We are a survey company flying a fleet of our own over quarries, farms and road works, and we pay for every repair. We need a small fixed-wing mapping drone that one person can carry, launch and recover.

1. Fly a programmed grid for 1.4 hours on one charge at 14 m/s airspeed, in wind up to 8 m/s.
2. Carry our mapping camera (allow 0.12 kg) looking straight down. Its body is 95 × 55 × 25 mm; the lens is 44 mm across at its root, stands out 17 mm and sits 12 mm off the middle.
3. Travel whole, ready to fly, in our transport case: 1,000 × 550 × 220 mm inside.
4. Weigh no more than 1,050 g with camera and battery.
5. Launch by hand, without a catapult. Land without a runway, on grass or stubble.
6. Battery and camera must come out in the field without tools.
7. The controls must be testable with the motor dead. A fault in the motor's supply must leave the aircraft steerable.
8. After a bad landing, the electronics must come out of a broken airframe with hand tools and go into a new one. Propeller, motor, servos and linkages must be ordinary trade items.
9. Hold a radio link to the ground at 3 km in open country.
10. We and our partners will take 500 a year. Aim for a works cost of 900 euros without the camera.
11. The maker builds light model aircraft. It can spend 60,000 euros on tooling, its moulding presses fill no section under 3 mm, and two people do all the assembly.

**Design reasoning**

**What 1.4 hours asks for**

Endurance and mass pull against each other, so I start there. At 940 g the aircraft weighs 9.2 N. With a lift-to-drag ratio of about 12, cruise takes 0.75 N of thrust, or 10.5 W at 14 m/s. I expect a little over a third of the battery's power to reach the air, so the motor draws about 29.5 W and the electronics 3 W. Over 1.4 hours that is 45.5 Wh, plus 3 Wh for launch and climb. At the full 1,050 g the same sum gives about 54 Wh. A 4,400 mAh three-cell pack holds 49 Wh and would land empty or fall short. I take 5,500 mAh: 61 Wh in 340 g.

The battery is over a third of the aircraft, so it decides the balance. The camera sits close behind it.

**A wing that fits the case whole**

A conventional tail is the first alternative. In 550 mm of case the tail arm is only about 300 mm, so the tailplane would need roughly a quarter of the wing's area. It would also sit on a boom, close to the stubble. I drop it for a tailless wing with a reflexed section, two elevons and upturned tips for fins. The leading edge sweeps 26.7°, and the chord falls from about 260 mm beside the body to 188 mm at the tip. That gives about 0.19 m² and a lift coefficient of 0.4 at 14 m/s.

Plug-on wings would make a smaller package, but the case doesn't ask for it, and they add joints and connectors. Body, wings and winglets are therefore one piece.

A laminated shell would be stiff, but two people building 500 aircraft have under seven hours for each, and lay-up would take much of that. Bead foam at 30 g/l comes out of the tool in one shot. The tool parts on the chord plane, and its lower half forms the bays and the grooves for tubes and leads. So the bays open downward and the top stays closed, except for the switch, mast, antenna, air inlet and servo arms.

Foam alone won't carry the wings. A 6 × 4 mm carbon tube crosses the body, and a 5 × 3.5 mm tube follows each leading edge. In a 4 g pull-up the bending at the bay wall is 15.8 N × 178 mm = 2.8 N m. The cross tube's section modulus is 17 mm³, so it sees about 165 MPa if it carries everything across the open bay. A pultruded tube takes several times that. Nylon joiners tie the tubes where they meet, 210 mm out.

**Propeller behind, belly below**

A nose propeller would meet the ground first, so I put it at the tail, in a notch between the elevons. A fixed blade that stops upright would reach about 60 mm below the belly and could break on landing. So the blades fold: once the motor is braked, the air swings them back behind it, within 20 mm of a shaft that runs 42 mm above the belly. The motor is a catalogue 2212 outrunner of 980 rpm/V with a folding 8 × 6 inch propeller. At 11.8 A and 9.7 mN m per amp it gives about 0.11 N m, which is what I expect the propeller to absorb at full throttle. Static thrust should be near 6.3 N, two thirds of the weight. On a fresh pack it may draw 184 W against a rating of 200 W, so draw and heat have to be measured. The 30 A controller has room over an expected 14.6 A, and the motor's two ball bearings take the thrust. Air runs along a shallow valley in the hump, under the tail cowl and past the controller.

Foam wears quickly on stubble, so thin ASA shells cover the nose, leading edges, tail and belly. They are vacuum-formed to 0.45 mm and bonded with contact cement. Five forming tools cost little, and a torn shell is a cheap spare.

The nine small fittings, such as the motor mount, latch and mast halves, are sintered nylon. At perhaps 6,000 euros each, steel moulds for nine would take 54,000 of the 60,000 euros and leave too little for the foam tools. Trays and hard points are laser-cut plywood.

**Elevons without a moulded hinge**

A thin foam web would be the usual hinge, but the presses fill nothing under 3 mm, and a web that thick won't flex freely. Each elevon hangs on two strips of glass-cloth tape, one above and one in the bevel, across a 1 mm gap. The 32° bevel leaves about 8° at the full 20° down. The trailing edge is 3.2 mm thick for the same press limit.

The air asks about 0.03 N m at the hinge: 120 Pa × 0.017 m² × 0.055 m × a coefficient of 0.25. A 9 g servo stalls at 0.22 N m on a 16 mm arm, so it pushes with 14 N. The lever at the horn is 14.4 mm at neutral, giving 0.2 N m; at full down the lever shortens and 0.15 N m is left. Plain wire would have to be cut and threaded for each aircraft, so the steel pushrod is bought ready-threaded, M2 × 80 mm. It buckles at over 100 N.

**Airspeed, electronics and leads**

In wind, ground speed says little about lift, so the autopilot needs a pitot probe. On the nose it would be the first thing broken. I stand it on a mast on the starboard shoulder. Someone will lean on it with the aircraft upside down, so I take 18 N at its tip. The 4 × 3 mm tube then sees 18 × 67 / 4.3 = 280 MPa at its collar. That is at the yield of 6061-T6, so the tube is 7075-T6.

The autopilot hangs on four gel pads under a plywood tray. A nylon keeper stops it after 1 mm if a pad lets go, and its posts take the cable ties, so a pulled lead loads the tray and not the gel. Glued in, the speed controller and the airspeed sensor would have to be cut out of a broken airframe. So a cable tie holds the controller on the motor mount's shelf, and it slides out forward once the avionics tray is down; a hook-and-loop pad holds the sensor to the bay's wall. Servo leads lie in grooves under flush foam strips.

The power module has three separately fused rails: motor, logic and servos. The arming knob cuts only the motor's. The servos work whenever the battery is in, and a broken switch lead leaves a steered glide.

**Through one hatch**

The hatch hooks into the chin with a plywood tongue and is held at the rear by a quarter-turn latch with a spring detent. Behind it the battery stands on edge between a foam spacer and the cross tube, with 0.5 mm to spare, so it can't slide and upset the balance. The camera sits in a foam cradle with crush ribs. Either comes out without disturbing the other.

Assembly starts with the bare foam: switch and hard points, carbon frame, motor unit, servos, then elevons and pushrods. Mast, avionics tray and battery tray follow, then the shells, propeller, camera, battery and hatch. Each tray hangs on four screws. The motor's screws are driven from inside the bay, and a slot in the cowl lets it out with its leads.

**Check against the brief**

1. Endurance: about 50 Wh needed of 61 Wh at 970 g, on estimated drag; to be tested. At 14 m/s, 6 m/s of headway remains against an 8 m/s wind; grid tracking in gusts is to be tested.
2. Camera: met for size and mass: the cradle fits 95 × 55 × 25 mm with 0.3 mm of play a side, and 120 g adds 5 g to point 4. Missed in part for the view. The lens looks down through a flat glass window, square to the wing's chord. In cruise the nose should ride some 6° up, which tilts the view forward by as much. The cradle must aim the lens aft by that angle; room for it at the window, in the hatch and under the autopilot's cable ties has to be worked out.
3. Case: met, at about 900 × 455 × 182 mm with the antenna up and the propeller turned level, inside 1,000 × 550 × 220 mm.
4. Mass: met by calculation. I reckon with 940 g; the parts with some 40 g of wire and glue come to about 970 g of the 1,050 allowed. It has to be weighed with the new seats.
5. Launch and landing: to be tested. At a lift coefficient of 0.9 it stalls near 9.4 m/s, so the throw must be firm. The folded blades lie at least 20 mm above the belly's line, but with the nose more than about 8° up they touch the stubble first. Whether they stand that, and what folding blades cost in endurance, has to be tested. If the motor's supply fails, nothing brakes the motor: the blades may then windmill, stay open and break on landing. This stays open: a brake independent of that supply has to be worked out. Turning blades would also sweep past the throwing hand, so the autopilot must keep the motor off until 0.5 s after it feels the throw, and start it only if the ground speed is then still above 4 m/s. Into 8 m/s of wind that means 12 m/s through the air, so the threshold has to be worked out again. At 10 m/s the aircraft is 5 m away by then; the height this costs has to be tested.
6. Battery and camera without tools: met; latch, strap, plug and cradle need only a hand.
7. Controls with the motor dead: met; two stalled servos take 1.4 A of their 2 A rail. Motor fault: not shown for a short. The 20 A fuse must open before the pack's protection does; to be worked out, then proved on the bench.
8. Repair: met for the boards on the trays, the speed controller, the airspeed sensor, propeller, motor and linkages. Missed in part for the rest: the servos and the arming switch are trade items, but glued in, and must be cut free. They need screwed or strapped seats, which cost some grams. How these hold the servos without play, and keep the switch from turning with its knob, has to be worked out.
9. Radio at 3 km: to be tested. The whip stands on top, clear of battery and carbon.
10. Cost: not costed. One-shot foam, formed shells, sintered fittings and catalogue drive parts serve it. Parts and hours have to be priced against 900 euros.
11. Tooling and labour: not costed. The one-piece airframe and the absence of steel moulds serve both. Tools have to be quoted against 60,000 euros, and a build timed against seven hours. The spar fillers narrow to 2.3 mm and must be thickened for the presses' 3 mm.

Two more weak spots remain. The stability margin is only about 6% of the mean chord by estimate, so every aircraft is balanced before flight. And the cooling path lets air into the body, so this is no aircraft for rain; the buyer has yet to say whether it must be.

The changes under points 2, 5, 8 and 11 aren't in the model that follows yet. Next:

1. Prove the motor's late start with no propeller fitted, on the bench and then in throws. Only then fly the folding propeller, and measure what endurance it costs; this holds up the release.
2. Redraw the spar fillers and the seats of the camera, the servos and the arming switch; this holds it up too, as the foam tools depend on it.
3. Try out the ready-threaded pushrods before the foam tools are cut, as rods of another length would move the servos.

design.py (build123d, millimetres) builds the pieces and their assembly, and ends with product, the parts list, where each made piece names the folder of its shop programs. Its other words: bodies: what moves as one, the first standing still; joins: how the copies of a body hold; joints: a tree, each at 0 in the pose drawn; holds_by: the pair that keeps a setting, or hand, or load; stops: copies that meet at the end of a range; loops: pins that close a linkage; followers: pushed along until they touch; cables: drawn only; order: each copy with the way it comes from, and how far; show: about six seconds of the product at work; flexes: a piece that bends as the hinge; yearly: how many are made in a year; spec: the ratings, loads, sizes and flows of such a product; drives: what moves each axis; tools: tool points with their payload; balances: it walks, flies, swims or balances. Part 1 of 3:

FILE: design.py
"""A hand-launched flying wing for aerial mapping. x: span (port is +x), y: aft, z: up."""
from functools import cache
from math import atan, atan2, cos, degrees, exp, hypot, radians, sin, tan

from build123d import *


FOAM_DENSITY = 30

# ---- Centre body
CHORD_Z, THRUST_Z = 45, 42  # the chord plane is the parting of the foam tool
NOSE_Y, NOSE_FULLNESS = 9, 2.4
# y, half width, belly, top, fullness above and below the chord plane
BODY = [(90, 63, 3, 95, 4.3, 2.6), (120, 64, 1, 96, 3.7, 2.9), (150, 64, 1, 95, 3.1, 3.1), (180, 64, 1, 94, 2.9, 3.3),
        (210, 63, 2, 94, 3.4, 3.4), (240, 61, 5, 91, 3.7, 3.3), (262, 58, 9, 88, 3.6, 3.1), (278, 53, 12, 85, 3.3, 2.9),
        (290, 45, 15, 81, 2.9, 2.6), (298, 35, 18, 74, 2.6, 2.4), (302, 26, 21, 67, 2.3, 2.2)]
# the valley along the hump, which leads the cooling air under the cowl: its depth at those sections, and its half width
VALLEY, VALLEY_HALF = {180: 1, 210: 3.5, 240: 4.5, 262: 4, 278: 3}, 14
TAIL_Y = 290  # end of the foam inside the cowl
# blend between body and wing: y, how high it climbs on the body, how far out it runs on the wing
BLEND = [(77, 62, 64), (87, 68, 69), (100, 73, 74), (120, 76, 82), (140, 76, 88), (160, 75, 92), (180, 73, 93),
         (200, 71, 92), (218, 68, 86), (234, 63, 77), (248, 56, 67), (260, 50, 60)]
BLEND_SINK = 0.4

# ---- Wing
LE_Y, LE_SWEEP = 19, 26.7  # leading edge at the centreline, and its sweep
TE_Y, TE_SWEEP = 292, 17
ROOT_X, TIP_X = 40, 429
TE_THICK, TOP_SLOPE, UNDER_SLOPE, FLAT_FROM = 3.2, 4, 4.5, 0.62  # both skins are flat behind 62% of the chord
# reflexed section, 11% thick: place along the chord, height above, depth below
AEROFOIL = [(0.012, 0.02, 0.016), (0.05, 0.04, 0.029), (0.13, 0.06, 0.038), (0.28, 0.069, 0.043), (0.45, 0.054, 0.042)]
# the tip bends up through a quarter ellipse: its width and height; then angle, leading and trailing edge of each section
BEND_SIZE = (14, 22)
BEND = [(10, 236.3, 423), (26, 239.5, 424), (46, 244.3, 425), (66, 251, 426.2), (86, 260, 428)]
FIN_SHARE = 0.42  # the winglet's thickness as a share of the wing's
# x, z, leading edge, trailing edge, thickness as a share of the winglet's root
WINGLET = [(443.9, 82, 278, 435, 1), (445, 101, 302, 445, 1), (446.2, 119, 326, 455, 1), (446.8, 127, 338, 460, 0.97),
           (447.1, 131.5, 348, 462, 0.9), (447.3, 134, 361, 463, 0.7)]
NOTCH_Y, NOTCH_X, NOTCH_ROOT_X = 265, 105, 58  # the cut-out for the propeller
NOTCH_ROLL, NOTCH_DROP = 26, 2.5  # the top skin rolls down into it
SEAM_AT, SEAM_FROM, SEAM_R, SEAM_DEEP = 0.125, 74, 2.5, 0.25  # the moulded line behind each guard
SEAM_TO, SEAM_RETURN = 426, 20  # at the winglet it turns aft

# ---- Elevons; sizes along and square to the hinge
# The shop moulds no foam under 3 mm thick, so each hangs on hinge tape alone, without a moulded web under it
ELEVON_CHORD, ELEVON_TIP_X, ELEVON_ROOT_X, ELEVON_END_GAP = 55, 422, 147, 2.5
HINGE_GAP, THROW = 1, 20  # the gap is set on a shim; the hinge lies in the top skin, so the throw doesn't depend on it
ELEVON_BLUNT = -101  # the inner point ends here
BEVEL = 32  # under the hinge; it leaves 8 degrees at full down throw
TAPE, TAPE_AT = (310, 19, 0.1), 67  # one strip on top and one in the bevel, on contact cement; their middle from the horn
STIFFENER, STIFFENER_AT = (270, 1, 3), (80, 25)

# ---- Linkage, in the plane square to the hinge
HORN_X = 207  # where that plane crosses the hinge
HORN_PIN, HORN_BLADE, HORN_DRAFT = (9, 15), 1.8, 0.7  # the pin lies behind and above the hinge
HORN_BASE, HORN_BASE_Y, HORN_BASE_SIDE, HORN_SCREW_X = (23, 11, 1.6), 12, 70, 6.5  # the foot narrows aft
PAD_SIZE, PAD_Y, PAD_DEPTH, PAD_POST_D = (40, 16, 2), 14, 6, 4.8  # the horn is screwed down on the pad's posts, and not on foam
SERVO_SHAFT = (-98, -1.2)  # ahead of and under the hinge
SERVO_ARM, ARM_SLOT = 16, (7, 29)
SERVO_CASE, SERVO_LUGS = (24, 23, 12), (2, 32)  # 9 g servo, lug holes 28 apart
SERVO_FACE, SERVO_MIDDLE = 6, 5.5  # case from the arm, and its middle from the shaft
SERVO_PLUG_AT, PLUG_POCKET, PLUG_POCKET_Z = (-50, 8, -6), (-57, -28, -11, 21), 47  # each servo plugs in beside its case
COVER, COVER_AT, COVER_Z = (72, 42, 0.25), (-26, 5), 36.3
CLEVIS_LENGTH, CLEVIS_SIZE, CLEVIS_GAP, CLEVIS_THROAT = 21, (5, 4.4), 2.3, 10
PIN_D, PIN_HOLE, ROD_D, ROD_GRIP = 1.55, 1.6, 2, 7
TAPPING_PILOT = 1.7  # for 2.2 mm screws that cut their own thread

# ---- Formed shells
SHELL, FLANGE_GAP = 0.45, 0.8  # the wall after forming; the nose cap's flanges lap over the guards
BOND, GLUE, SINTER_PLAY = 0.02, 0.1, 0.2  # a side: contact cement under the shells; epoxy in foam; bores in sintered nylon
CAP_EDGE, CAP_EDGE_R = [(24, 54), (46, 67), (73, 73)], 36
CAP_CHIN, CAP_CHIN_R = [(27, 33), (44, 51), (49.5, 67.5), CAP_EDGE[-1]], 8  # underneath it ends on solid foam, round the hatch
CAP_FLANGE = (59, 40)
GUARD_FROM, GUARD_TO, GUARD_WIDTH, GUARD_END_R = (62, 83), 441, (16, 7), 9  # along the leading edge
TAB_AT, TAB_R, TAB_BLEND, DIMPLE_D = (307, 9), 11, 5, 1.5
SKID_Y, SKID_Z = (36, 272), 14  # its ends and its rim
LAP, LAP_FROM = 1, 262  # hatch and skid lie this much lower from here on, so that the skid laps over the cowl's edge
COWL_Y, COWL_HOLE = 265.5, 36
COWL_NOTCH, COWL_NOTCH_X = (15, 16, 3.5), -16.5  # lets the motor out with its leads, and the cooling air
INLET_HALF, INLET_Y, INLET_R, INLET_LIP = 9.5, (267, 278), 4.5, (9, 8)  # the duct at the end of the valley; the cowl is cut back over it: depth and corner

# ---- Bays, open to the belly; right halves of their plans
DRAFT = 1.5
HATCH_Z, DECK_Z, ROOF_Z, RELIEF_Z, RECEIVER_Z = 22, 52, 76, 80, 86
SEAT_PLAN = [(26, 35), (42, 52), (52, 81), (56, 96), (55, 241), (38, 265)]
HATCH_PLAN = [(25.8, 35.4), (41.8, 52.2), (51.8, 81.1), (55.8, 96.1), (54.8, 241), (38, 264.5)]
BAY_PLAN = [(35, 57), (48, 77), (52, 97), (52, 221)]
NOSE_BAY_PLAN = [(17.5, 38), (17.5, 70)]  # nose and chin are solid ahead of it
LOFT_PLAN = [(33.5, 59), (45, 77), (45, 245), (33, 261)]
TAIL_BAY_PLAN, TAIL_BAY_Z = [(27, 250), (27, 279)], 72
RELIEF_PLANS = [[(24, 60), (24, 72)], [(19, 94), (19, 118)]]  # over the tray, for the receiver's lead and the strap
RECEIVER_PLAN = [(16.5, 52), (16.5, 85)]
THUMB_ROOM, THUMB_ROOM_Z = (30, 54.6, 97, 136), 46  # beside the battery's plug
PLY = 2
TONGUE, TONGUE_Y, TONGUE_SLOT = (22, 34), 27, (23, 5.5)  # the hatch's plywood tongue, and its slot in the chin
BATTERY_TRAY_PLAN = [(17, 38.5), (17, 72), (33, 72), (33, 149.5)]
AVIONICS_TRAY_PLAN = [(41, 158), (41, 209), (28, 209), (28, 228)]
# both trays are screwed up to plywood hard points in the roof, and come out through the hatch
HARD_POINT, TRAY_SCREW_HOLE = (14, 14, 6), 2.5
BATTERY_TRAY_SCREWS, AVIONICS_TRAY_SCREWS = [(27, 83), (27, 143)], [(36, 165), (36, 203)]
# the avionics tray's starboard hard point is one rail, which also carries the mast: 18 N on the probe's tip load the foam over it with 0.09 MPa
RAIL_X, RAIL_Y = (-44, -29), (158, 243)

# ---- Carbon frame, glued into grooves in the underside
SPAR_Z, CROSS_Y, CROSS_D, SWEPT_D, SWEPT_X = 46.5, 153.5, 6, 5, (70, 412)
JOINER_WALL, JOINER_SLEEVE, JOINER_SOCKET = 1.3, (-24, 10), (16, 38)
FILLER_X, FILLER_FLANK = 56, [(58.3, 17), (62.2, 25), (63.9, 39)]  # shuts the cross spar's groove in the side of the body
CAPPING_THICK, CAPPING_WIDTH, CAPPING_FROM, SERVO_LEAD_Z = 4, (8, 12), 64, 41.4  # a flush strip shuts each wing's grooves over the lead

# ---- Drive
MOTOR_Y, MOTOR_D, MOTOR_LENGTH, MOTOR_HOLES = 299, 27.8, 24, (16, 19)  # 2212 outrunner, M3 in pairs 16 and 19 apart
SEAT_D, SEAT_FLATS, SEAT_LENGTH, STUB_LENGTH = 8, 7, 7, 14  # propeller seat, then M6
FIREWALL_Y, FIREWALL_HALF, FIREWALL_TOP, MOUNT_WALL, PEDESTAL_D = 278, 35, 69, 2.4, 31
VENT_X, VENT = 22, (32, 8)  # a slot each side of the motor, for the air and the motor's plug
DUCT_WALL, SHELF_Z, SHELF_Y, SHELF_THICK = 1.2, 58.5, 236, 1.6
HEEL_WALL, HEEL_SOLE, HEEL_LEDGE = 1.6, (9, 12, 14), 5  # backs the cowl's edge; the sole's length and its top at both ends; the ledge over the hatch
ESC_SIZE, ESC_Y, PHASE_X, PHASE_PITCH = (40, 24, 9), 246, -21, 3.5
ESC_TIE_Y, ESC_TIE_BAR = 253, (44, 8)  # behind the phase leads; the shelf's crossbar there, notched for the tie
HUB_D, HUB_LENGTH, SHIM = 15, 7.4, (12, 6.1, 0.5)
# the blades fold back on pins in the yoke: the pins' distance from the shaft and diameter, and the ears' thickness; the root's radius and width; its shank
FOLD_AT, FOLD_PIN, FOLD_EAR, BLADE_ROOT, BLADE_SHANK = 12, 3, 2, (3.4, 6), (5, 4)
# 8 x 6 inch propeller: radius, chord, blade angle, thickness, sweep toward the trailing edge
BLADE = [(17.5, 10, 36, 3.4, 0), (27, 17, 37, 2.4, 0), (44, 21, 29, 2, 0.5), (61, 18.5, 22, 1.7, 0.5),
         (78, 14, 17, 1.3, 0), (92, 9.5, 15, 0.9, 0), (101.5, 6, 13.5, 0.6, 0.5)]
# its section: place along the chord, back and face as shares of the thickness; then the trailing edge
BLADE_SECTION, BLADE_EDGE = [(0.03, 0.36, 0.17), (0.12, 0.64, 0.22), (0.33, 0.8, 0.2), (0.68, 0.55, 0.11)], 0.25
PROP_ANGLE = 1

# ---- Payload and electrics
BATTERY_SIZE, BATTERY_Y, BATTERY_LEADS_Y = (33, 108, 50), 96, (128, 133)  # 3S2P on edge, between its spacer and the cross spar
SPACER_THICK, STRAP_Y, STRAP_WIDTH, STRAP_THICK = 4, 106, 20, 1.2
CAMERA_SIZE, CAMERA_Y, LENS_X, LENS_STEPS = (95, 55, 25), 189, 12, [(44, 3), (36, 9), (30, 17)]
CRADLE_WALL, CRADLE_PLAY = (4.2, 4.2), 0.3  # play a side, in the bay and round the camera
RIB_D, RIB_HIGH, RIB_CRUSH, RIB_Y = 4, 16, 0.3, (22, 12)  # four crush ribs outside and four inside hold with about 10 N
FINGER_NOTCH, PULL_TAB, PULL_TAB_X, KEY_LUG, KEY_LUG_X = (24, 20), (8, 26, 12), -28, (10, 5), -38
WINDOW_D, WINDOW_THICK, LENS_RING_D, LENS_RING_Z = 37, 1.5, 42, (3.5, 10)  # 37 mm filter glass
LATCH_Y, LATCH_Z, LATCH_SIZE, LATCH_PILOT = 242, 16, (28, 14, 6), 2.3  # shut, it lies fore and aft in its well
WELL_D, WELL_WALL, WELL_FLARE, SLOT_PLAY = 31, 2, 1.2, 0.8  # the catch plate is the floor of this well; play a side in its slot
LATCH_POST, POST_LID, LID_PLAY = (18, 13), (32, 18, 1.6), 1  # the post's end fills the slot, and its lid covers the gap
LATCH_SLEEVE, LATCH_WASHER, LATCH_PLAY, LATCH_TURN = (4, 3.1, 3), (7, 3.2, 0.5), 0.3, 90  # the screw seats on the sleeve, its head sunk in the latch
STOP_LUG, STOP_ANGLE = (3.8, 6.6, 3, 2), 135  # inner and outer radius, width and height; it runs in a quarter slot of the post
PLUNGER, PLUNGER_COLLAR, PLUNGER_BALL, DETENT_R, DETENT_DEEP = (4, 5), (4.6, 1), 3, 5, 0.5  # GN 614 spring plunger
# gel of 0.037 MPa under 14.5 g: 46 Hz upright and 24 Hz sideways, against 95 Hz and more from the propeller
PILOT_Y, PILOT_SIZE, DAMPER, DAMPER_PITCH = 189, (58, 46), (7, 7, 6), (44, 28)
KEEPER_PLAY, KEEPER_WALL, KEEPER_LEDGE = 1, 1.6, 2  # the keeper stops the board at a sixth of the gel's height
KEEPER_POST, KEEPER_POST_X, KEEPER_HEAD_ROOM = (7, 5.6), 23, (5.5, 2.5)  # its four posts, and the room in the roof for their screws
TIE, TIE_HEAD, TIE_BAR, TIE_SQUEEZE = (2.5, 1), (3.5, 4.5, 4), 2, 0.1
LANES = (20.8, 22.4, 24, 25.6)  # the leads are tied side by side under the posts
POWER_AT, POWER_SIZE, BOARD = (31.5, 113), (25, 70), 1.6
SOCKET_HIGH, LEAD_DROP, SIGNAL_LEAD = 4.1, 12, 1.2  # JST GH, 7.3 high with its plug; the leads run this far under their board
# the sockets and wire holes of the autopilot and the power module, from each board's middle; all face the hatch
PILOT_PORTS = {"port servo": (24, -16), "starboard servo": (-24, -16), "receiver": (-10, -16), "power": (11, -16),
               "camera": (22, 16), "radio": (-25, -5), "airspeed": (-25, 6), "throttle": (-22, 16)}
POWER_PORTS = {"autopilot": (-8.3, 12.6), "switch": (-8.3, 23.6)}
POWER_WIRES = {"battery minus": (4, -30), "battery plus": (9.5, -30), "motor minus": (4, 30), "motor plus": (9.5, 30)}
POWER_LEAD, SUPPLY_LEAD, PHASE_LEAD = 3.4, 3, 2.3  # 14, 16 and 18 AWG in silicone
# keyed connectors: the socket's width, length and height, the plug's grip, how deep it goes in, the pitch of the poles
XT60, XT30, MR30, SERVO_PLUG = (15.6, 21, 8.2, 14, 7, 7.2), (10.2, 13.7, 5.2, 7, 5.5, 5), (13.6, 14, 5.2, 7, 5.5, 3.5), (10.4, 18, 4.2, 4, 10, 2.54)
# each pair lies free on its leads, at the mouth of the bay; the battery's has 15 mm for a finger on each side
BATTERY_PLUG_AT, SUPPLY_PLUG_AT, PHASE_PLUG_AT = (35.7, 112, 31), (0, 232, 41), (0, ESC_Y, 33)
RECEIVER_SIZE, RECEIVER_Y = (30, 30, 9), 68.5
RADIO_SIZE, RADIO_AT = (18, 40, 6), (-28, 113)
SENSOR_PAD = (16, 16, 3)  # hook and loop, between the airspeed sensor and the wall
AIRSPEED_SIZE, AIRSPEED_AT, BARB_LENGTH = (18, 18, 9), (-48, 112, 63), 5  # in a pocket of the bay's wall, its barbs toward the hatch
HOSE_RUN_Z, HOSE_LOOP_Y, HOSE_LOOP_Z = (64, 60.5), (141, 144.5), (31.5, 28)  # the hoses run along that wall, clear of both trays, and end in a loop

# ---- On the hump
KNOB_Y, KNOB_Z, KNOB_D, KNOB_HIGH, KNOB_RIB = 160, 94.5, 15, 3.2, (17.5, 2.6, 4)
KNOB_HUB, SWITCH_SIZE, SPINDLE = (8, 5), (12, 11), (4, 3, 6.5)  # the arming switch and its D spindle
ANTENNA_Y, KNUCKLE_Z, WHIP_LENGTH, WHIP_RAKE, ANTENNA_D = 221, 103, 77, 14, (9.4, 8.4, 7.8)
WHIP_RINGS = (68, 72)
SMA_D, SMA_PITCH, SMA_LENGTH, SMA_FLATS, SMA_HOLE, COAX_Z = 6.35, 0.706, 11, 8, 6.5, 61.5  # SMA, 1/4-36
MAST_AT, MAST_TILT = (-43, 224, 88), 20  # middle of the foot, which follows the shoulder
MAST_BLADE, MAST_FOOT, MAST_FLARE, PROBE_Z = (9, 22), (15, 33, 2.2), 2, 41
POD_D, POD_Y, POD_CHIN = 10, (-17, 6), 7
MAST_SCREWS, MAST_SINK = [(6, 8), (6, 20), (6, 32)], 2.4
HOSE_Y, HOSE_D = (-6.5, -0.5), 3  # static and total pressure, in 3 x 1.5 silicone, which the mast's halves clamp on the stubs
MAST_ROOT, ROOT_SCREWS, ROOT_PILOT = (-3.2, 6.5, -15, 15), [(3.5, -11.5), (3.5, 11.5)], 7.7  # the root is screwed down on the rail from inside
PROBE_D, PROBE_LENGTH, TIP_LENGTH, COLLAR_FLATS, COLLAR_LENGTH = 4, 60, 7, 8, 5
CORE_D, SHANK_D, SHANK_LENGTH, PROBE_SEAT, STUB_TUBE = 2, 7, 19.5, 5, 8  # inside the probe
CORE_BORE, CORE_STOP_D, STUB_SEAT = 1.2, 1.6, 2  # core and stubs are pushed home on shoulders, and the probe is leak-tested at 50 mbar
STATIC_HOLE, STATIC_AT, TIP_SPIGOT = 0.8, 14, 2.85

SLOPE_LE, SLOPE_TE = tan(radians(LE_SWEEP)), tan(radians(TE_SWEEP))
HINGE_RUN = ELEVON_CHORD / cos(radians(TE_SWEEP))
HINGE_Z = CHORD_Z + TE_THICK / 2 + HINGE_RUN * tan(radians(TOP_SLOPE))
ELEVON_DROOP = degrees(atan((HINGE_Z - CHORD_Z - TE_THICK / 2) / ELEVON_CHORD))
TRAY_Z = ROOF_Z - PLY
PILOT_Z = TRAY_Z - DAMPER[2]
LEAD_Z, RAIL_TOP = PILOT_Z - BOARD - LEAD_DROP, ROOF_Z + HARD_POINT[2]
POST_FOOT, STUB_Z = LEAD_Z + SIGNAL_LEAD / 2, PROBE_Z - SHANK_D / 2 + STUB_SEAT - STUB_TUBE
PROP_Y, SWITCH_Z = MOTOR_Y + MOTOR_LENGTH, KNOB_Z - KNOB_HUB[1] - 0.3
UP, DOWN = (Align.CENTER, Align.CENTER, Align.MIN), (Align.CENTER, Align.CENTER, Align.MAX)


def leading(x):
    return LE_Y + SLOPE_LE * x


def trailing(x):
    return TE_Y + SLOPE_TE * x


def hinge_y(x):
    return trailing(x) - HINGE_RUN


def spar_y(x):
    return leading(x) + SEAM_AT * (trailing(x) - leading(x))


SPAR_SWEEP = degrees(atan(spar_y(1) - spar_y(0)))
JOINER_X = (CROSS_Y - spar_y(0)) / (spar_y(1) - spar_y(0))
CROSS_LENGTH = 2 * round(JOINER_X - JOINER_SOCKET[0] - 1)
SWEPT_LENGTH = round((SWEPT_X[1] - SWEPT_X[0]) / cos(radians(SPAR_SWEEP)))


def hinge_frame(side):
    """On the hinge at the horn: X along it, Y aft. side is 1 for port, -1 for starboard."""
    return Pos(side * HORN_X, hinge_y(HORN_X), HINGE_Z) * Rot(Z=side * TE_SWEEP)


def elevon_frame(side):
    return hinge_frame(side) * Rot(X=-ELEVON_DROOP)


def horn_frame(side):
    """The horn stands on the edge of the hinge tape."""
    return elevon_frame(side) * Pos(Z=TAPE[2])


def servo_frame(side):
    return hinge_frame(side) * Pos(0, *SERVO_SHAFT)


def servo_plug_frame(side):
    x, y, z = SERVO_PLUG_AT
    return servo_frame(side) * Pos(side * x, y, z) * Rot(Z=180)


def guard_frame(side):
    return Pos(0, LE_Y, CHORD_Z) * Rot(Z=side * LE_SWEEP)


def point(frame, x=0.0, y=0.0, z=0.0):
    return (frame * Pos(x, y, z)).position


HORN_TIP, ARM_TIP = point(Rot(X=-ELEVON_DROOP) * Pos(Z=TAPE[2]), 0, *HORN_PIN), Vector(0, SERVO_SHAFT[0], SERVO_SHAFT[1] + SERVO_ARM)
LINK_LENGTH = (HORN_TIP - ARM_TIP).length
ROD_LENGTH = round(LINK_LENGTH - 2 * (CLEVIS_LENGTH - ROD_GRIP))
LATCH_FRAME, CATCH_Z = Pos(0, LATCH_Y, LATCH_Z), LATCH_Z + 0.1
LATCH_SEAT, BALL_Z = LATCH_PLAY - LATCH_SLEEVE[2], PLUNGER_BALL / 2 - DETENT_DEEP  # the washer's seat and the ball, from the latch's face
CATCH_D, CATCH_TOP = WELL_D + 2 * WELL_WALL, CATCH_Z + WELL_WALL
SKID_HOLES = [((LENS_X, CAMERA_Y), WINDOW_D - 2), ((0, LATCH_Y), CATCH_D + 2 * SINTER_PLAY)]
MAST_FRAME = Pos(*MAST_AT)
MOTOR_FRAME = Pos(0, MOTOR_Y, THRUST_Z) * Rot(X=-90)
MOTOR_SCREWS = [(way * span / 2 * cos(radians(angle)), way * span / 2 * sin(radians(angle))) for span, angle in zip(MOTOR_HOLES, (45, 135)) for way in (1, -1)]
DAMPERS = [(x * DAMPER_PITCH[0] / 2, y * DAMPER_PITCH[1] / 2) for x in (1, -1) for y in (1, -1)]
TRAY_SCREWS = [(side * x, y) for tray in (BATTERY_TRAY_SCREWS, AVIONICS_TRAY_SCREWS) for side in (1, -1) for x, y in tray]
HARD_POINTS, RAIL_SCREWS = TRAY_SCREWS[:-2], TRAY_SCREWS[-2:]
BARBS = [(-AIRSPEED_SIZE[0] / 2 - BARB_LENGTH, way * (HOSE_Y[1] - HOSE_Y[0]) / 2, AIRSPEED_AT[0] - MAST_AT[0]) for way in (1, -1)]  # their tips, on the sensor
MAST_HOLES = [(MAST_AT[0] + x, MAST_AT[1] + y) for x, y in ROOT_SCREWS]
KEEPER_POSTS = [(x * KEEPER_POST_X, PILOT_Y + y * (PILOT_SIZE[1] / 2 + KEEPER_PLAY + KEEPER_POST[1] / 2)) for x in (1, -1) for y in (-1, 1)]
POWER_HOLES = [(POWER_AT[0] - x, y - POWER_AT[1]) for x, y in BATTERY_TRAY_SCREWS]  # the power module shares the tray's port screws


def rod_frame(side):
    """On the servo arm's pin, with Y along the pushrod."""
    way = HORN_TIP - ARM_TIP
    return hinge_frame(side) * Pos(ARM_TIP) * Rot(X=degrees(atan2(way.Z, way.Y)))


# ---------------------------------------------------------------- the skin

def both(shape):
    return [shape, shape.mirror(Plane.YZ)]


def whole(half):
    return [*half, *[(-x, y) for x, y in half[::-1]]]


def body_section(y, half, belly, top, above, below, valley=0.0):
    """A superellipse across the body, with the valley in its top."""
    points = []
    for k in range(32):
        c, s = sin(radians(k * 360 / 32)), -cos(radians(k * 360 / 32))
        n, high = (above, top - CHORD_Z) if s > 0 else (below, CHORD_Z - belly)
        r = (abs(c) ** n + abs(s) ** n) ** (-1 / n)
        points.append(Vector(half * r * c, y, CHORD_Z + high * r * s - (s > 0) * valley * exp(-(half * r * c / VALLEY_HALF) ** 2)))
    return Wire([Edge.make_spline(points, periodic=True, parameters=list(range(33)))])


@cache
def fuselage(grow=0.0, lap=0.0):
    """The centre body from the nose to the end of the cowl. The shells are larger all round by grow, and span the valley; lap lowers the belly at the tail."""
    y, half, belly, top, above, below = BODY[0]
    rows = []
    for angle in (3, 12, 22, 33, 44, 55, 66, 78):
        u = cos(radians(angle))
        high = (1 - u ** NOSE_FULLNESS) ** (1 / NOSE_FULLNESS)
        rows.append((y - (y - NOSE_Y + grow) * u, (half + grow) * sin(radians(angle)), CHORD_Z - (CHORD_Z - belly + grow) * high,
                     CHORD_Z + (top - CHORD_Z + grow) * high, above - 2 * u ** 8, below - 0.4 * u))
    for before, (y, half, belly, top, *fullness), after in zip([BODY[0], *BODY], BODY, [*BODY[1:], BODY[-1]]):
        lean = atan2(before[1] - after[1], after[0] - before[0])
        out = grow * cos(lean)
        rows.append((y + grow * sin(lean), half + out, belly - out - lap * (y >= LAP_FROM), top + out, *fullness, 0 if grow else VALLEY.get(y, 0)))
    return Solid.make_loft([body_section(*row) for row in rows])


def wing_section(x, z, front, back, up=Vector(0, 0, 1), grow=0.0):
    """The aerofoil with its chord at x, z. up: the way of its upper side, shorter than 1 where it is thinner."""
    chord, share, up = back - front, up.length, up.normalized()
    at = lambda y, h: Vector(x, y, z) + up * h
    rise, fall = share * tan(radians(TOP_SLOPE)), share * tan(radians(UNDER_SLOPE))
    run, edge = (1 - FLAT_FROM) * chord, TE_THICK / 2
    bare = [(back - run, edge + run * rise), *[(front + s * chord, h * chord * share) for s, h, _ in AEROFOIL[::-1]], (front, 0),
            *[(front + s * chord, -d * chord * share) for s, _, d in AEROFOIL], (back - run, -edge - run * fall)]
    points = []
    for (y0, h0), (y, h), (y1, h1) in zip([bare[0], *bare], bare, [*bare[1:], bare[-1]]):
        ny, nh = h1 - h0, y0 - y1
        reach = grow * hypot(ny, nh, ny * SLOPE_LE) / (ny * ny + nh * nh)
        points.append(at(y + ny * reach, h + nh * reach))
    steps = [hypot(s, h) for s, h, _ in AEROFOIL] + [FLAT_FROM]
    ways = [(up * rise - Vector(0, 1, 0)) * chord, (up * fall + Vector(0, 1, 0)) * chord]
    nose = Edge.make_spline(points, ways, parameters=[*(-s for s in steps[::-1]), 0, *steps], scale=False)
    tail = [points[-1], at(back, -edge - grow), at(back, edge + grow), points[0]]
    return Wire([nose, *(Edge.make_line(a, b) for a, b in zip(tail, tail[1:]))])


def panel_section(x, grow=0.0):
    return wing_section(x, CHORD_Z, leading(x), trailing(x), grow=grow)


@cache
def wing_panel(grow=0.0):
    return Solid.make_loft([panel_section(x, grow) for x in (ROOT_X, TIP_X)], ruled=True)


def winglet_rows():
    wide, high = BEND_SIZE
    rows = [(TIP_X + wide * sin(radians(a)), CHORD_Z + high * (1 - cos(radians(a))), front, back, Vector(-FIN_SHARE * sin(radians(a)), 0, cos(radians(a))))
            for a, front, back in BEND]
    return rows + [(*row[:4], Vector(-FIN_SHARE * row[4], 0, 0.025)) for row in WINGLET]


def winglet():
    return Solid.make_loft([panel_section(TIP_X), *(wing_section(*row) for row in winglet_rows())])


def touch(solid, start, way):
    """Where a line from start first meets a solid, and the normal there."""
    return solid.find_intersection_points(Axis(start, way))[0]


def blend():
    """The hollow sweep from the side of the body out onto the wing."""
    wires = []
    for y, z, x in BLEND:
        a, out = touch(fuselage(), (100, y, z), (-1, 0, 0))
        b, rise = touch(wing_panel(), (x, y, 100), (0, 0, -1))
        a, b, down = a - Vector(BLEND_SINK, 0, 0), b - Vector(0, 0, BLEND_SINK), Vector(out.Z, 0, -out.X)
        corner, inside = a + down * ((b - a).dot(rise) / down.dot(rise)), Vector(a.X - 4, y, b.Z - 4)
        wires.append(Wire([Edge.make_bezier(a, corner, b), Edge.make_line(b, inside), Edge.make_line(inside, a)]))
    return Solid.make_loft(wires)


@cache
def skin():
    """The outside of the foam: body, wings and winglets in one."""
    with BuildPart() as wing:
        add([wing_panel(), winglet()])
        with BuildSketch():
            end, ahead = ELEVON_TIP_X + ELEVON_END_GAP, HINGE_GAP / 2
            Polygon((0, NOTCH_Y), (NOTCH_X, hinge_y(NOTCH_X) - ahead), (end, hinge_y(end) - ahead), (end, 500), (0, 500), align=None)
        extrude(amount=100, mode=Mode.SUBTRACT)
        lip, start, fade = [touch(wing_panel(), (x, y, 100), (0, 0, -1))[0] for x, y in
                            ((NOTCH_ROOT_X, NOTCH_Y), (NOTCH_ROOT_X, NOTCH_Y - NOTCH_ROLL), (NOTCH_X + 3, NOTCH_Y))]
        lip -= Vector(0, 0, NOTCH_DROP)
        with BuildSketch(Plane(lip, x_dir=fade - lip, z_dir=(fade - start).cross(lip - start))):
            Rectangle(200, 100)
        extrude(amount=10, mode=Mode.SUBTRACT)
        over = lambda x, aft=0: touch(wing_panel(), (x, spar_y(x) + aft, 100), (0, 0, -1))[0] + Vector(0, 0, SEAM_R - SEAM_DEEP)
        for line in (Edge.make_line(over(SEAM_FROM), over(SEAM_TO)), Edge.make_three_point_arc(*[over(SEAM_TO, 1.5 + k * SEAM_RETURN / 2) for k in range(3)])):
            with BuildSketch(Plane(line @ 0, x_dir=(line % 0).cross(Vector(0, 0, 1)), z_dir=line % 0)):
                Circle(SEAM_R)
            sweep(path=line, mode=Mode.SUBTRACT)
    with BuildPart() as part:
        add(fuselage())
        split(bisect_by=Plane.XZ.offset(-TAIL_Y))
        add(both(wing.part))
        add(both(blend()))
        with Locations((0, KNOB_Y, KNOB_Z - 0.3)):
            Cylinder(KNOB_D / 2 + 0.3, 10, align=UP, mode=Mode.SUBTRACT)
        with BuildSketch(Plane(MAST_FRAME * Rot(Y=-MAST_TILT))):
            RectangleRounded(MAST_FOOT[0] + 0.6, MAST_FOOT[1] + 0.6, 2)
        extrude(amount=10, mode=Mode.SUBTRACT)
    return part.part


def pocket(outline, top, radius, grow=0.0, draft=DRAFT, bottom=-5):
    """A room that opens downward; its outline holds at the top."""
    with BuildPart() as room:
        with BuildSketch(Plane.XY.offset(bottom)) as plan:
            Polygon(*outline, align=None)
            fillet(plan.vertices(), radius)
            if grow or draft:
                offset(amount=grow + (top - bottom) * tan(radians(draft)))
        extrude(amount=top - bottom, dir=(0, 0, 1), taper=draft)
    return room.part


def oblong(x0, x1, y0, y1):
    return [(x1, y0), (x1, y1), (x0, y1), (x0, y0)]


def mast_root(play=0.0):
    """The mast's root in plan, about the middle of its foot."""
    x0, x1, y0, y1 = MAST_ROOT
    with BuildSketch() as plan:
        with Locations(((x0 + x1) / 2, (y0 + y1) / 2)):
            RectangleRounded(x1 - x0 + 2 * play, y1 - y0 + 2 * play, 2 + play)
    return plan.sketch


def groove(a, b, width, top):
    """A slit from a to b in the underside, round at its bottom."""
    a, b = Vector(*a, top - width / 2), Vector(*b, top - width / 2)
    with BuildPart() as slit:
        with BuildSketch(Plane(a, x_dir=(0, 0, -1), z_dir=b - a)):
            Circle(width / 2)
            Rectangle(a.Z + 5, width, align=(Align.MIN, Align.CENTER))
        extrude(amount=(b - a).length)
    return slit.part


def servo_channel(side):
    """From a servo's socket forward to the cross spar's groove."""
    start = point(servo_plug_frame(side), 0, SERVO_PLUG[1])
    return start, Vector(start.X + side * (start.Y - CROSS_Y) * SLOPE_TE, CROSS_Y, SERVO_LEAD_Z)


def capping_outline():
    """Covers the swept groove, the cross groove, the joiner and the servo's channel; the origin is where the spars meet."""
    narrow, wide = CAPPING_WIDTH
    ends = [(x - JOINER_X) / cos(radians(SPAR_SWEEP)) for x in (SWEPT_X[0] - 4, SWEPT_X[1] + 4)]
    edge = point(servo_frame(1), SERVO_PLUG_AT[0], COVER_AT[1] - COVER[1] / 2 - 0.4)
    with BuildSketch() as plan:
        with Locations(Rot(Z=SPAR_SWEEP)):
            with Locations((sum(ends) / 2, 0)):
                Rectangle(ends[1] - ends[0], narrow)
            with Locations((sum(JOINER_SLEEVE) / 2 - 2, 0)):
                Rectangle(JOINER_SLEEVE[1] - JOINER_SLEEVE[0] + 10, wide)
        Rectangle(JOINER_X - CAPPING_FROM, wide, align=(Align.MAX, Align.CENTER))
        with Locations(Pos(edge.X - JOINER_X, edge.Y - CROSS_Y) * Rot(Z=TE_SWEEP)):
            Rectangle(wide, edge.Y - CROSS_Y, align=(Align.CENTER, Align.MAX))
    return plan.sketch


@cache
def capping_frame(side):
    """In the underside of the wing; the starboard strip is the port one turned over."""
    middle, tip, root = [touch(wing_panel(), (x, y, 0), (0, 0, 1))[0] for x, y in ((JOINER_X, CROSS_Y), (SWEPT_X[1], spar_y(SWEPT_X[1])), (JOINER_X / 2, CROSS_Y))]
    up = (tip - middle).cross(root - middle).normalized()
    flip = lambda v: Vector(side * v.X, v.Y, v.Z)
    return Location(Plane(flip(middle + up * CAPPING_THICK * (side < 0)), x_dir=flip(middle - root), z_dir=flip(up) * side))


@cache
def wing_pockets():
    """What the lower half of the tool sinks into the port wing."""
    top, along = HINGE_Z + SERVO_SHAFT[1] + SERVO_CASE[2] / 2 + GLUE, Pos(Z=-HINGE_Z - SERVO_SHAFT[1])
    place, out, half = servo_frame(1) * along, SERVO_FACE + SERVO_CASE[0], SERVO_CASE[1] / 2
    start, join = servo_channel(1)
    ends = [(x, spar_y(x)) for x in (SWEPT_X[0] - 1, SWEPT_X[1] + 1)]
    sleeve = [point(Pos(JOINER_X, CROSS_Y) * Rot(Z=SPAR_SWEEP), x) for x in (JOINER_SLEEVE[0] - 1, JOINER_SLEEVE[1] + 1)]
    rooms = [pocket(oblong(-out - 0.5, -1, SERVO_MIDDLE - half - 0.5, SERVO_MIDDLE + half + 0.5), top, 1, draft=0),
             pocket(oblong(-SERVO_FACE - 8, -SERVO_FACE - 4, SERVO_MIDDLE - SERVO_LUGS[1] / 2 - 0.5, SERVO_MIDDLE + SERVO_LUGS[1] / 2 + 0.5), top, 1, draft=0),
             pocket(oblong(-ARM_SLOT[0] / 2, ARM_SLOT[0] / 2, -ARM_SLOT[1] / 2, ARM_SLOT[1] / 2), top + 10, 2.5, draft=0),
             pocket(oblong(*PLUG_POCKET), PLUG_POCKET_Z, 2, draft=0),
             pocket(oblong(COVER_AT[0] - COVER[0] / 2, COVER_AT[0] + COVER[0] / 2, COVER_AT[1] - COVER[1] / 2, COVER_AT[1] + COVER[1] / 2), COVER_Z, 4, 0.3, 0)]
    with BuildPart() as cut:
        add([place * room for room in rooms])
        add(groove(*ends, SWEPT_D + GLUE, SPAR_Z + (SWEPT_D + GLUE) / 2))
        for a, b, d in (((sleeve[0].X, sleeve[0].Y), (sleeve[1].X, sleeve[1].Y), SWEPT_D), ((JOINER_X - JOINER_SOCKET[1] - 1, CROSS_Y), (JOINER_X + 1, CROSS_Y), CROSS_D)):
            add(groove(a, b, d + 2 * JOINER_WALL + 0.4, SPAR_Z + d / 2 + JOINER_WALL + 0.2))
        add(groove((start.X, start.Y), (join.X, join.Y), 3.6, start.Z + 2.5))
        with BuildSketch(Plane(capping_frame(1)).offset(CAPPING_THICK)):
            add(capping_outline())
            offset(amount=2 * GLUE, kind=Kind.INTERSECTION)
        extrude(amount=2 * CAPPING_THICK, dir=(0, 0, -1))
    return cut.part


@cache
def pockets():
    """All that the lower half of the tool sinks into the airframe."""
    duct = INLET_HALF + DUCT_WALL + 0.2
    with BuildPart() as cut:
        for plan, top, radius in ((SEAT_PLAN, HATCH_Z, 8), (BAY_PLAN, DECK_Z, 3), (NOSE_BAY_PLAN, ROOF_Z, 1.5), (LOFT_PLAN, ROOF_Z, 5),
                                  *[(plan, RELIEF_Z, 2) for plan in RELIEF_PLANS], (RECEIVER_PLAN, RECEIVER_Z, 2)):
            add(pocket(whole(plan), top, radius, bottom=-5 if top <= ROOF_Z else ROOF_Z - 1))
        add(pocket(oblong(*THUMB_ROOM), THUMB_ROOM_Z, 3))
        (x, y, z), (high, wide, deep) = AIRSPEED_AT, AIRSPEED_SIZE
        add(pocket(oblong(x - SENSOR_PAD[2], x + deep, y - wide / 2 - GLUE, y + wide / 2 + GLUE), z + high / 2, 1, draft=0))
        add(pocket(whole(TAIL_BAY_PLAN), TAIL_BAY_Z, 0.5, draft=0))
        add(pocket(oblong(-FIREWALL_HALF - 0.5, FIREWALL_HALF + 0.5, FIREWALL_Y - GLUE, FIREWALL_Y + MOUNT_WALL + GLUE), FIREWALL_TOP + GLUE, 0.4, draft=0))
        add(pocket(oblong(-duct, duct, INLET_Y[0] - DUCT_WALL - 0.2, INLET_Y[1] + MOUNT_WALL + GLUE), 100, INLET_R, draft=0))
        add(pocket(oblong(-VENT_X - VENT[1] / 2, VENT_X + VENT[1] / 2, FIREWALL_Y - 3, TAIL_Y + 5), CHORD_Z + VENT[0] / 2, 1, draft=0))
        with BuildSketch(Plane.XY.offset(TRAY_Z)):
            with Locations(*HARD_POINTS):
                RectangleRounded(HARD_POINT[0] + 2 * GLUE, HARD_POINT[1] + 2 * GLUE, 2)
        extrude(amount=PLY + HARD_POINT[2])
        add(pocket(oblong(RAIL_X[0] - GLUE, RAIL_X[1] + GLUE, RAIL_Y[0] - GLUE, RAIL_Y[1] + GLUE), RAIL_TOP, 2, draft=0, bottom=TRAY_Z))
        with BuildSketch(Plane.XY.offset(TRAY_Z)):
            with Locations(*KEEPER_POSTS):
                Circle(KEEPER_HEAD_ROOM[0] / 2)
        extrude(amount=PLY + KEEPER_HEAD_ROOM[1])
        with BuildSketch():
            for y, d in ((KNOB_Y, SWITCH_SIZE[0] + GLUE), (ANTENNA_Y, ANTENNA_D[0] + 0.6)):
                with Locations((0, y)):
                    Circle(d / 2)
            with Locations(MAST_AT[:2]):
                add(mast_root(SINTER_PLAY))
        extrude(amount=100)
        add(groove((-JOINER_X + 10, CROSS_Y), (JOINER_X - 10, CROSS_Y), CROSS_D + GLUE, SPAR_Z + (CROSS_D + GLUE) / 2))
        add(both(wing_pockets()))
    return cut.part


def tongue_slot(front=0.0):
    """What a slide sinks through the chin; the nose cap covers its outer end."""
    with BuildPart() as slot:
        with BuildSketch(Plane.XZ.offset(-front)):
            with Locations((0, HATCH_Z - PLY - GLUE)):
                RectangleRounded(*TONGUE_SLOT, 0.4, align=(Align.CENTER, Align.MIN))
        extrude(amount=front - NOSE_BAY_PLAN[0][1])
    return slot.part


# ---------------------------------------------------------------- foam

def make_airframe():
    with BuildPart() as part:
        add(skin())
        add([pockets(), tongue_slot()], mode=Mode.SUBTRACT)
    return part.part


def make_elevon(side):
    """Its top is the XY plane, and the hinge line the X axis."""
    local = lambda x, y: point(hinge_frame(1).inverse(), x, y)
    wedge = tan(radians(ELEVON_DROOP)) + tan(radians(UNDER_SLOPE)) / cos(radians(TE_SWEEP))
    thick = lambda y: TE_THICK + (ELEVON_CHORD - y) * wedge
    heel = HINGE_GAP / 2 + thick(0) * tan(radians(BEVEL)) / (1 + wedge * tan(radians(BEVEL)))
    corners = [local(NOTCH_X - 2, hinge_y(NOTCH_X) - 5), local(ELEVON_TIP_X, hinge_y(ELEVON_TIP_X) - 5),
               local(ELEVON_TIP_X, trailing(ELEVON_TIP_X) + 5), local(ELEVON_ROOT_X + 2, trailing(ELEVON_ROOT_X) + 5)]
    with BuildPart() as part:
        with BuildSketch(Plane.YZ) as section:
            Polygon((HINGE_GAP / 2, 0), (heel, -thick(heel)), (ELEVON_CHORD, -TE_THICK), (ELEVON_CHORD, 0), align=None)
            fillet(section.vertices().group_by(Axis.X)[-1].sort_by(Axis.Y)[0], 2)
        extrude(amount=300, both=True)
        with BuildSketch():
            Polygon(*[(c.X, c.Y) for c in corners], align=None)
        extrude(amount=20, both=True, mode=Mode.INTERSECT)
        split(bisect_by=Plane.YZ.offset(ELEVON_BLUNT))
        with BuildSketch(Plane.XY.offset(TAPE[2] - PAD_DEPTH)):
            Rectangle(PAD_SIZE[0] + 1, STIFFENER_AT[1], align=(Align.CENTER, Align.MIN))
        extrude(amount=-10, mode=Mode.SUBTRACT)
        with Locations(*[(x, HORN_BASE_Y) for x in (HORN_SCREW_X, -HORN_SCREW_X)]):
            Cylinder(PAD_POST_D / 2 + GLUE, 20, mode=Mode.SUBTRACT)
        with Locations((*STIFFENER_AT, -stiffener_depth() + GLUE / 2)):
            Box(STIFFENER[0] + 1, STIFFENER[1] + GLUE, 10, align=DOWN, mode=Mode.SUBTRACT)
        if side < 0:
            mirror(about=Plane.YZ, mode=Mode.REPLACE)
    return part.part


def stiffener_depth():
    return (ELEVON_CHORD - STIFFENER_AT[1]) * tan(radians(TOP_SLOPE + UNDER_SLOPE))


def hatch_plug():
    """The hatch before the belly shapes its underside: with the tongue's bed, the lens well, the room for the cradle's tab and the hole for the latch's post."""
    with BuildPart() as plug:
        add(pocket(whole(HATCH_PLAN), HATCH_Z, 7))
        with BuildSketch(Plane.XY.offset(HATCH_Z)):
            with Locations((0, TONGUE_Y)):
                RectangleRounded(TONGUE[0] + 2 * GLUE, TONGUE[1] + GLUE, 3, align=(Align.CENTER, Align.MIN))
        extrude(amount=-PLY, mode=Mode.SUBTRACT)
        with BuildSketch(Plane.XY.offset(HATCH_Z)):
            with Locations((PULL_TAB_X, CAMERA_Y)):
                RectangleRounded(PULL_TAB[0] + 3, PULL_TAB[1] + 6, 4)
        extrude(amount=-PULL_TAB[2] - 1, taper=DRAFT, mode=Mode.SUBTRACT)
        with Locations((LENS_X, CAMERA_Y, -5)):
            Cylinder((LENS_RING_D + GLUE) / 2, HATCH_Z + 5, align=UP, mode=Mode.SUBTRACT)
        with BuildSketch(Plane.XY.offset(-5)):
            with Locations((0, LATCH_Y)):
                SlotOverall(POST_LID[0] + LID_PLAY, POST_LID[1] + 2 * LID_PLAY)
        extrude(amount=HATCH_Z + 5, mode=Mode.SUBTRACT)
    return plug.part


def belly():
    """The body as the hatch follows it, with the seat of the catch plate sunk into it."""
    with BuildPart() as part:
        add(fuselage(0, LAP))
        with Locations((0, LATCH_Y, CATCH_TOP)):
            Cylinder(CATCH_D / 2 + GLUE, HATCH_Z, align=DOWN, mode=Mode.SUBTRACT)
    return part.part


def make_hatch():
    with BuildPart() as part:
        add(hatch_plug())
        add(belly(), mode=Mode.INTERSECT)
    return part.part


def make_camera_cradle():
    """It is pulled by the tab under its floor. Put in the wrong way round, its lug meets the cross spar."""
    width, length, deep = CAMERA_SIZE
    high = DECK_Z - HATCH_Z
    lean = high * tan(radians(DRAFT))
    half_width, half_length = width / 2 + CRADLE_WALL[0] + lean, length / 2 + CRADLE_WALL[1] + lean
    crest = half_width + CRADLE_PLAY + RIB_CRUSH - RIB_HIGH * tan(radians(DRAFT))
    with BuildPart() as part:
        with BuildSketch():
            RectangleRounded(2 * half_width, 2 * half_length, 5)
        extrude(amount=high, taper=DRAFT)
        with BuildSketch():
            with Locations((KEY_LUG_X, half_length)):
                RectangleRounded(KEY_LUG[0], 2 * KEY_LUG[1], 2)
        extrude(amount=high, taper=DRAFT)
        with GridLocations(2 * crest - RIB_D, 2 * RIB_Y[0], 2, 2):
            Cylinder(RIB_D / 2, RIB_HIGH, align=UP)
        with BuildSketch(Plane.XY.offset(high - deep)):
            RectangleRounded(width + 2 * CRADLE_PLAY, length + 2 * CRADLE_PLAY, 3)
        extrude(amount=deep, taper=-1, mode=Mode.SUBTRACT)
        with Locations((0, 0, high - deep)):
            with GridLocations(width - 2 * RIB_CRUSH + RIB_D, 2 * RIB_Y[1], 2, 2):
                Cylinder(RIB_D / 2, RIB_HIGH, align=UP)
        with BuildSketch(Plane.XZ):
            with Locations((0, high)):
                RectangleRounded(FINGER_NOTCH[0], 2 * FINGER_NOTCH[1], 8)
        extrude(amount=length, both=True, mode=Mode.SUBTRACT)
        with BuildSketch():
            with Locations((LENS_X, 0)):
                Circle(LENS_STEPS[0][0] / 2 + 1)
        extrude(amount=high - deep + 1, taper=-DRAFT, mode=Mode.SUBTRACT)
        with BuildSketch():
            with Locations((PULL_TAB_X, 0)):
                RectangleRounded(*PULL_TAB[:2], 3)
        extrude(amount=-PULL_TAB[2], taper=DRAFT)
    return part.part


def make_spar_capping():
    with BuildPart() as part:
        with BuildSketch():
            add(capping_outline())
        extrude(amount=CAPPING_THICK)
    return part.part


def make_spar_filler():
    with BuildPart() as part:
        with BuildSketch():
            with BuildLine():
                ThreePointArc(*FILLER_FLANK)
                Polyline(FILLER_FLANK[-1], (FILLER_X, FILLER_FLANK[-1][1]), (FILLER_X, FILLER_FLANK[0][1]), FILLER_FLANK[0])
            make_face()
        extrude(amount=CROSS_D, dir=(0, 0, 1))
    return part.part


def make_battery_spacer():
    with BuildPart() as part:
        with BuildSketch():
            RectangleRounded(BATTERY_SIZE[0] - 1, BATTERY_SIZE[2] - 2, 3)
        extrude(amount=SPACER_THICK)
    return part.part


# ---------------------------------------------------------------- formed shells

def cap_outline(corners, radius):
    """One of the nose cap's trim lines in plan, from the port flange round the back to the starboard one."""
    with BuildLine() as line:
        FilletPolyline(*whole(corners[::-1]), radius=radius)
        Line(CAP_FLANGE, corners[-1])
        Line((-CAP_FLANGE[0], CAP_FLANGE[1]), (-corners[-1][0], corners[-1][1]))
    return line.wire()


def make_nose_cap():
    x, y = CAP_FLANGE
    with BuildPart() as part:
        for corners, radius, way in ((CAP_EDGE, CAP_EDGE_R, 1), (CAP_CHIN, CAP_CHIN_R, -1)):
            with BuildSketch(Plane.XY.offset(CHORD_Z - 15)):
                with BuildLine():
                    add(cap_outline(corners, radius))
                    Polyline((x, y), (x, 0), (-x, 0), (-x, y))
                make_face()
            extrude(amount=80, dir=(0, 0, way))
        add(fuselage(BOND + SHELL).fuse(*both(wing_panel(FLANGE_GAP + SHELL))), mode=Mode.INTERSECT)
        add([fuselage(BOND), *both(wing_panel(FLANGE_GAP))], mode=Mode.SUBTRACT)
    return part.part


def guard_outline():
    """A guard's trim line in plan: X along the leading edge, Y aft."""
    with BuildSketch() as plan:
        Polygon((GUARD_FROM[0], -4), (GUARD_TO + 4, -4), (GUARD_TO - 9, GUARD_WIDTH[1]), (GUARD_FROM[1], GUARD_WIDTH[0]), align=None)
        fillet(plan.vertices().sort_by(Axis.X)[-2], GUARD_END_R)
        with Locations(TAB_AT):
            Circle(TAB_R)
        fillet([v for v in plan.vertices() if abs(v.X - TAB_AT[0]) < TAB_R + 1 and v.Y > TAB_AT[1]], TAB_BLEND)
    return plan.sketch

def make_guard(side):
    to_edge = guard_frame(1).inverse()
    with BuildPart() as part:
        add(to_edge * wing_panel(BOND + SHELL))
        extrude(guard_outline(), amount=30, both=True, mode=Mode.INTERSECT)
        add(to_edge * wing_panel(BOND), mode=Mode.SUBTRACT)
        with Locations((TAB_AT[0], TAB_AT[1] + 2)):
            Cylinder(DIMPLE_D / 2, 40, mode=Mode.SUBTRACT)
        if side < 0:
            mirror(about=Plane.YZ, mode=Mode.REPLACE)
    return part.part


def inlet_lip():
    with BuildSketch() as plan:
        with Locations((0, COWL_Y)):
            RectangleRounded(2 * INLET_HALF, 2 * INLET_LIP[0], INLET_LIP[1])
    return plan.sketch


def make_tail_cowl():
    with BuildPart() as part:
        add(fuselage(BOND + SHELL))
        split(bisect_by=Plane.XZ.offset(-COWL_Y), keep=Keep.BOTTOM)
        add(fuselage(BOND), mode=Mode.SUBTRACT)
        with Locations(MOTOR_FRAME):
            Cylinder(COWL_HOLE / 2, 20, mode=Mode.SUBTRACT)
        with BuildSketch(Plane(MOTOR_FRAME)):
            with Locations((COWL_NOTCH_X, 0)):
                RectangleRounded(*COWL_NOTCH)
        extrude(amount=10, mode=Mode.SUBTRACT)
        with BuildSketch(Plane.XY.offset(ROOF_Z)):
            add(inlet_lip())
        extrude(amount=20, mode=Mode.SUBTRACT)
    return part.part


def make_belly_skid():
    with BuildPart() as part:
        add(fuselage(BOND + SHELL, LAP))
        with BuildSketch(Plane.XY.offset(SKID_Z)):
            Polygon(*oblong(-100, 100, *SKID_Y), align=None)
            for at, d in SKID_HOLES:
                with Locations(at):
                    Circle(d / 2, mode=Mode.SUBTRACT)
        extrude(amount=HATCH_Z, dir=(0, 0, -1), mode=Mode.INTERSECT)
        add(fuselage(BOND, LAP), mode=Mode.SUBTRACT)
    return part.part


# ---------------------------------------------------------------- cut from sheet

def make_battery_tray():
    with BuildPart() as part:
        with BuildSketch() as plan:
            Polygon(*whole(BATTERY_TRAY_PLAN), align=None)
            fillet(plan.vertices(), 2)
            with Locations(*[(side * (BATTERY_SIZE[0] + STRAP_THICK) / 2, STRAP_Y) for side in (1, -1)]):
                SlotOverall(STRAP_WIDTH + 4, 3, rotation=90, mode=Mode.SUBTRACT)
            with Locations((0, RECEIVER_Y), (0, BATTERY_TRAY_PLAN[-1][1] - 16)):
                RectangleRounded(20, 20, 5, mode=Mode.SUBTRACT)
            with Locations(*TRAY_SCREWS[:4]):
                Circle(TRAY_SCREW_HOLE / 2, mode=Mode.SUBTRACT)
        extrude(amount=PLY, dir=(0, 0, 1))
    return part.part


def make_avionics_tray():
    with BuildPart() as part:
        with BuildSketch() as plan:
            Polygon(*whole(AVIONICS_TRAY_PLAN), align=None)
            fillet(plan.vertices(), 4)
            with Locations(*TRAY_SCREWS[4:], *KEEPER_POSTS):
                Circle(TRAY_SCREW_HOLE / 2, mode=Mode.SUBTRACT)
            with Locations((0, PILOT_Y + 2)):
                RectangleRounded(30, 38, 6, mode=Mode.SUBTRACT)
            with Locations((0, KNOB_Y)):
                RectangleRounded(SWITCH_SIZE[0] + 1, SWITCH_SIZE[0] + 1, 3, mode=Mode.SUBTRACT)
            with Locations((0, ANTENNA_Y)):
                Circle(SMA_HOLE / 2, mode=Mode.SUBTRACT)
        extrude(amount=PLY, dir=(0, 0, 1))
    return part.part


def hard_point_blank():
    with BuildPart() as part:
        with BuildSketch():
            RectangleRounded(*HARD_POINT[:2], 2)
        extrude(amount=HARD_POINT[2])
    return part.part


def make_hard_point():
    with BuildPart() as part:
        add(hard_point_blank())
        Hole(TAPPING_PILOT / 2)
    return part.part


def mast_rail_blank():
    """The hoses come down through the notch in its outer edge."""
    with BuildPart() as part:
        with BuildSketch() as plan:
            Polygon(*oblong(*RAIL_X, *RAIL_Y), align=None)
            fillet(plan.vertices(), 2)
            with Locations((MAST_AT[0] - HOSE_D, MAST_AT[1] + sum(HOSE_Y) / 2)):
                RectangleRounded(3 * HOSE_D + 0.6, HOSE_Y[1] - HOSE_Y[0] + HOSE_D + 1, 1.8, mode=Mode.SUBTRACT)
        extrude(amount=HARD_POINT[2], dir=(0, 0, 1))
    return part.part


def make_mast_rail():
    with BuildPart() as part:
        add(mast_rail_blank())
        for places, d in ((RAIL_SCREWS, TAPPING_PILOT), (MAST_HOLES, TRAY_SCREW_HOLE)):
            with Locations(*places):
                Hole(d / 2)
    return part.part


def make_hatch_tongue():
    with BuildPart() as part:
        with BuildSketch():
            RectangleRounded(*TONGUE, 3, align=(Align.CENTER, Align.MIN))
        extrude(amount=PLY)
    return part.part


def make_servo_cover():
    with BuildPart() as part:
        with BuildSketch():
            RectangleRounded(*COVER[:2], 4)
        extrude(amount=COVER[2])
    return part.part


# ---------------------------------------------------------------- plastic fittings

def stop_lug(turn=0.0, out=0.0):
    """The latch's stop lug in plan, turned so far from shut."""
    inner, outer, width, _ = STOP_LUG
    with BuildSketch() as plan:
        with Locations(Rot(Z=STOP_ANGLE + turn)):
            Rectangle(outer + out, width, align=(Align.MIN, Align.CENTER))
        Circle(inner - min(out, 0.4), mode=Mode.SUBTRACT)
    return plan.sketch
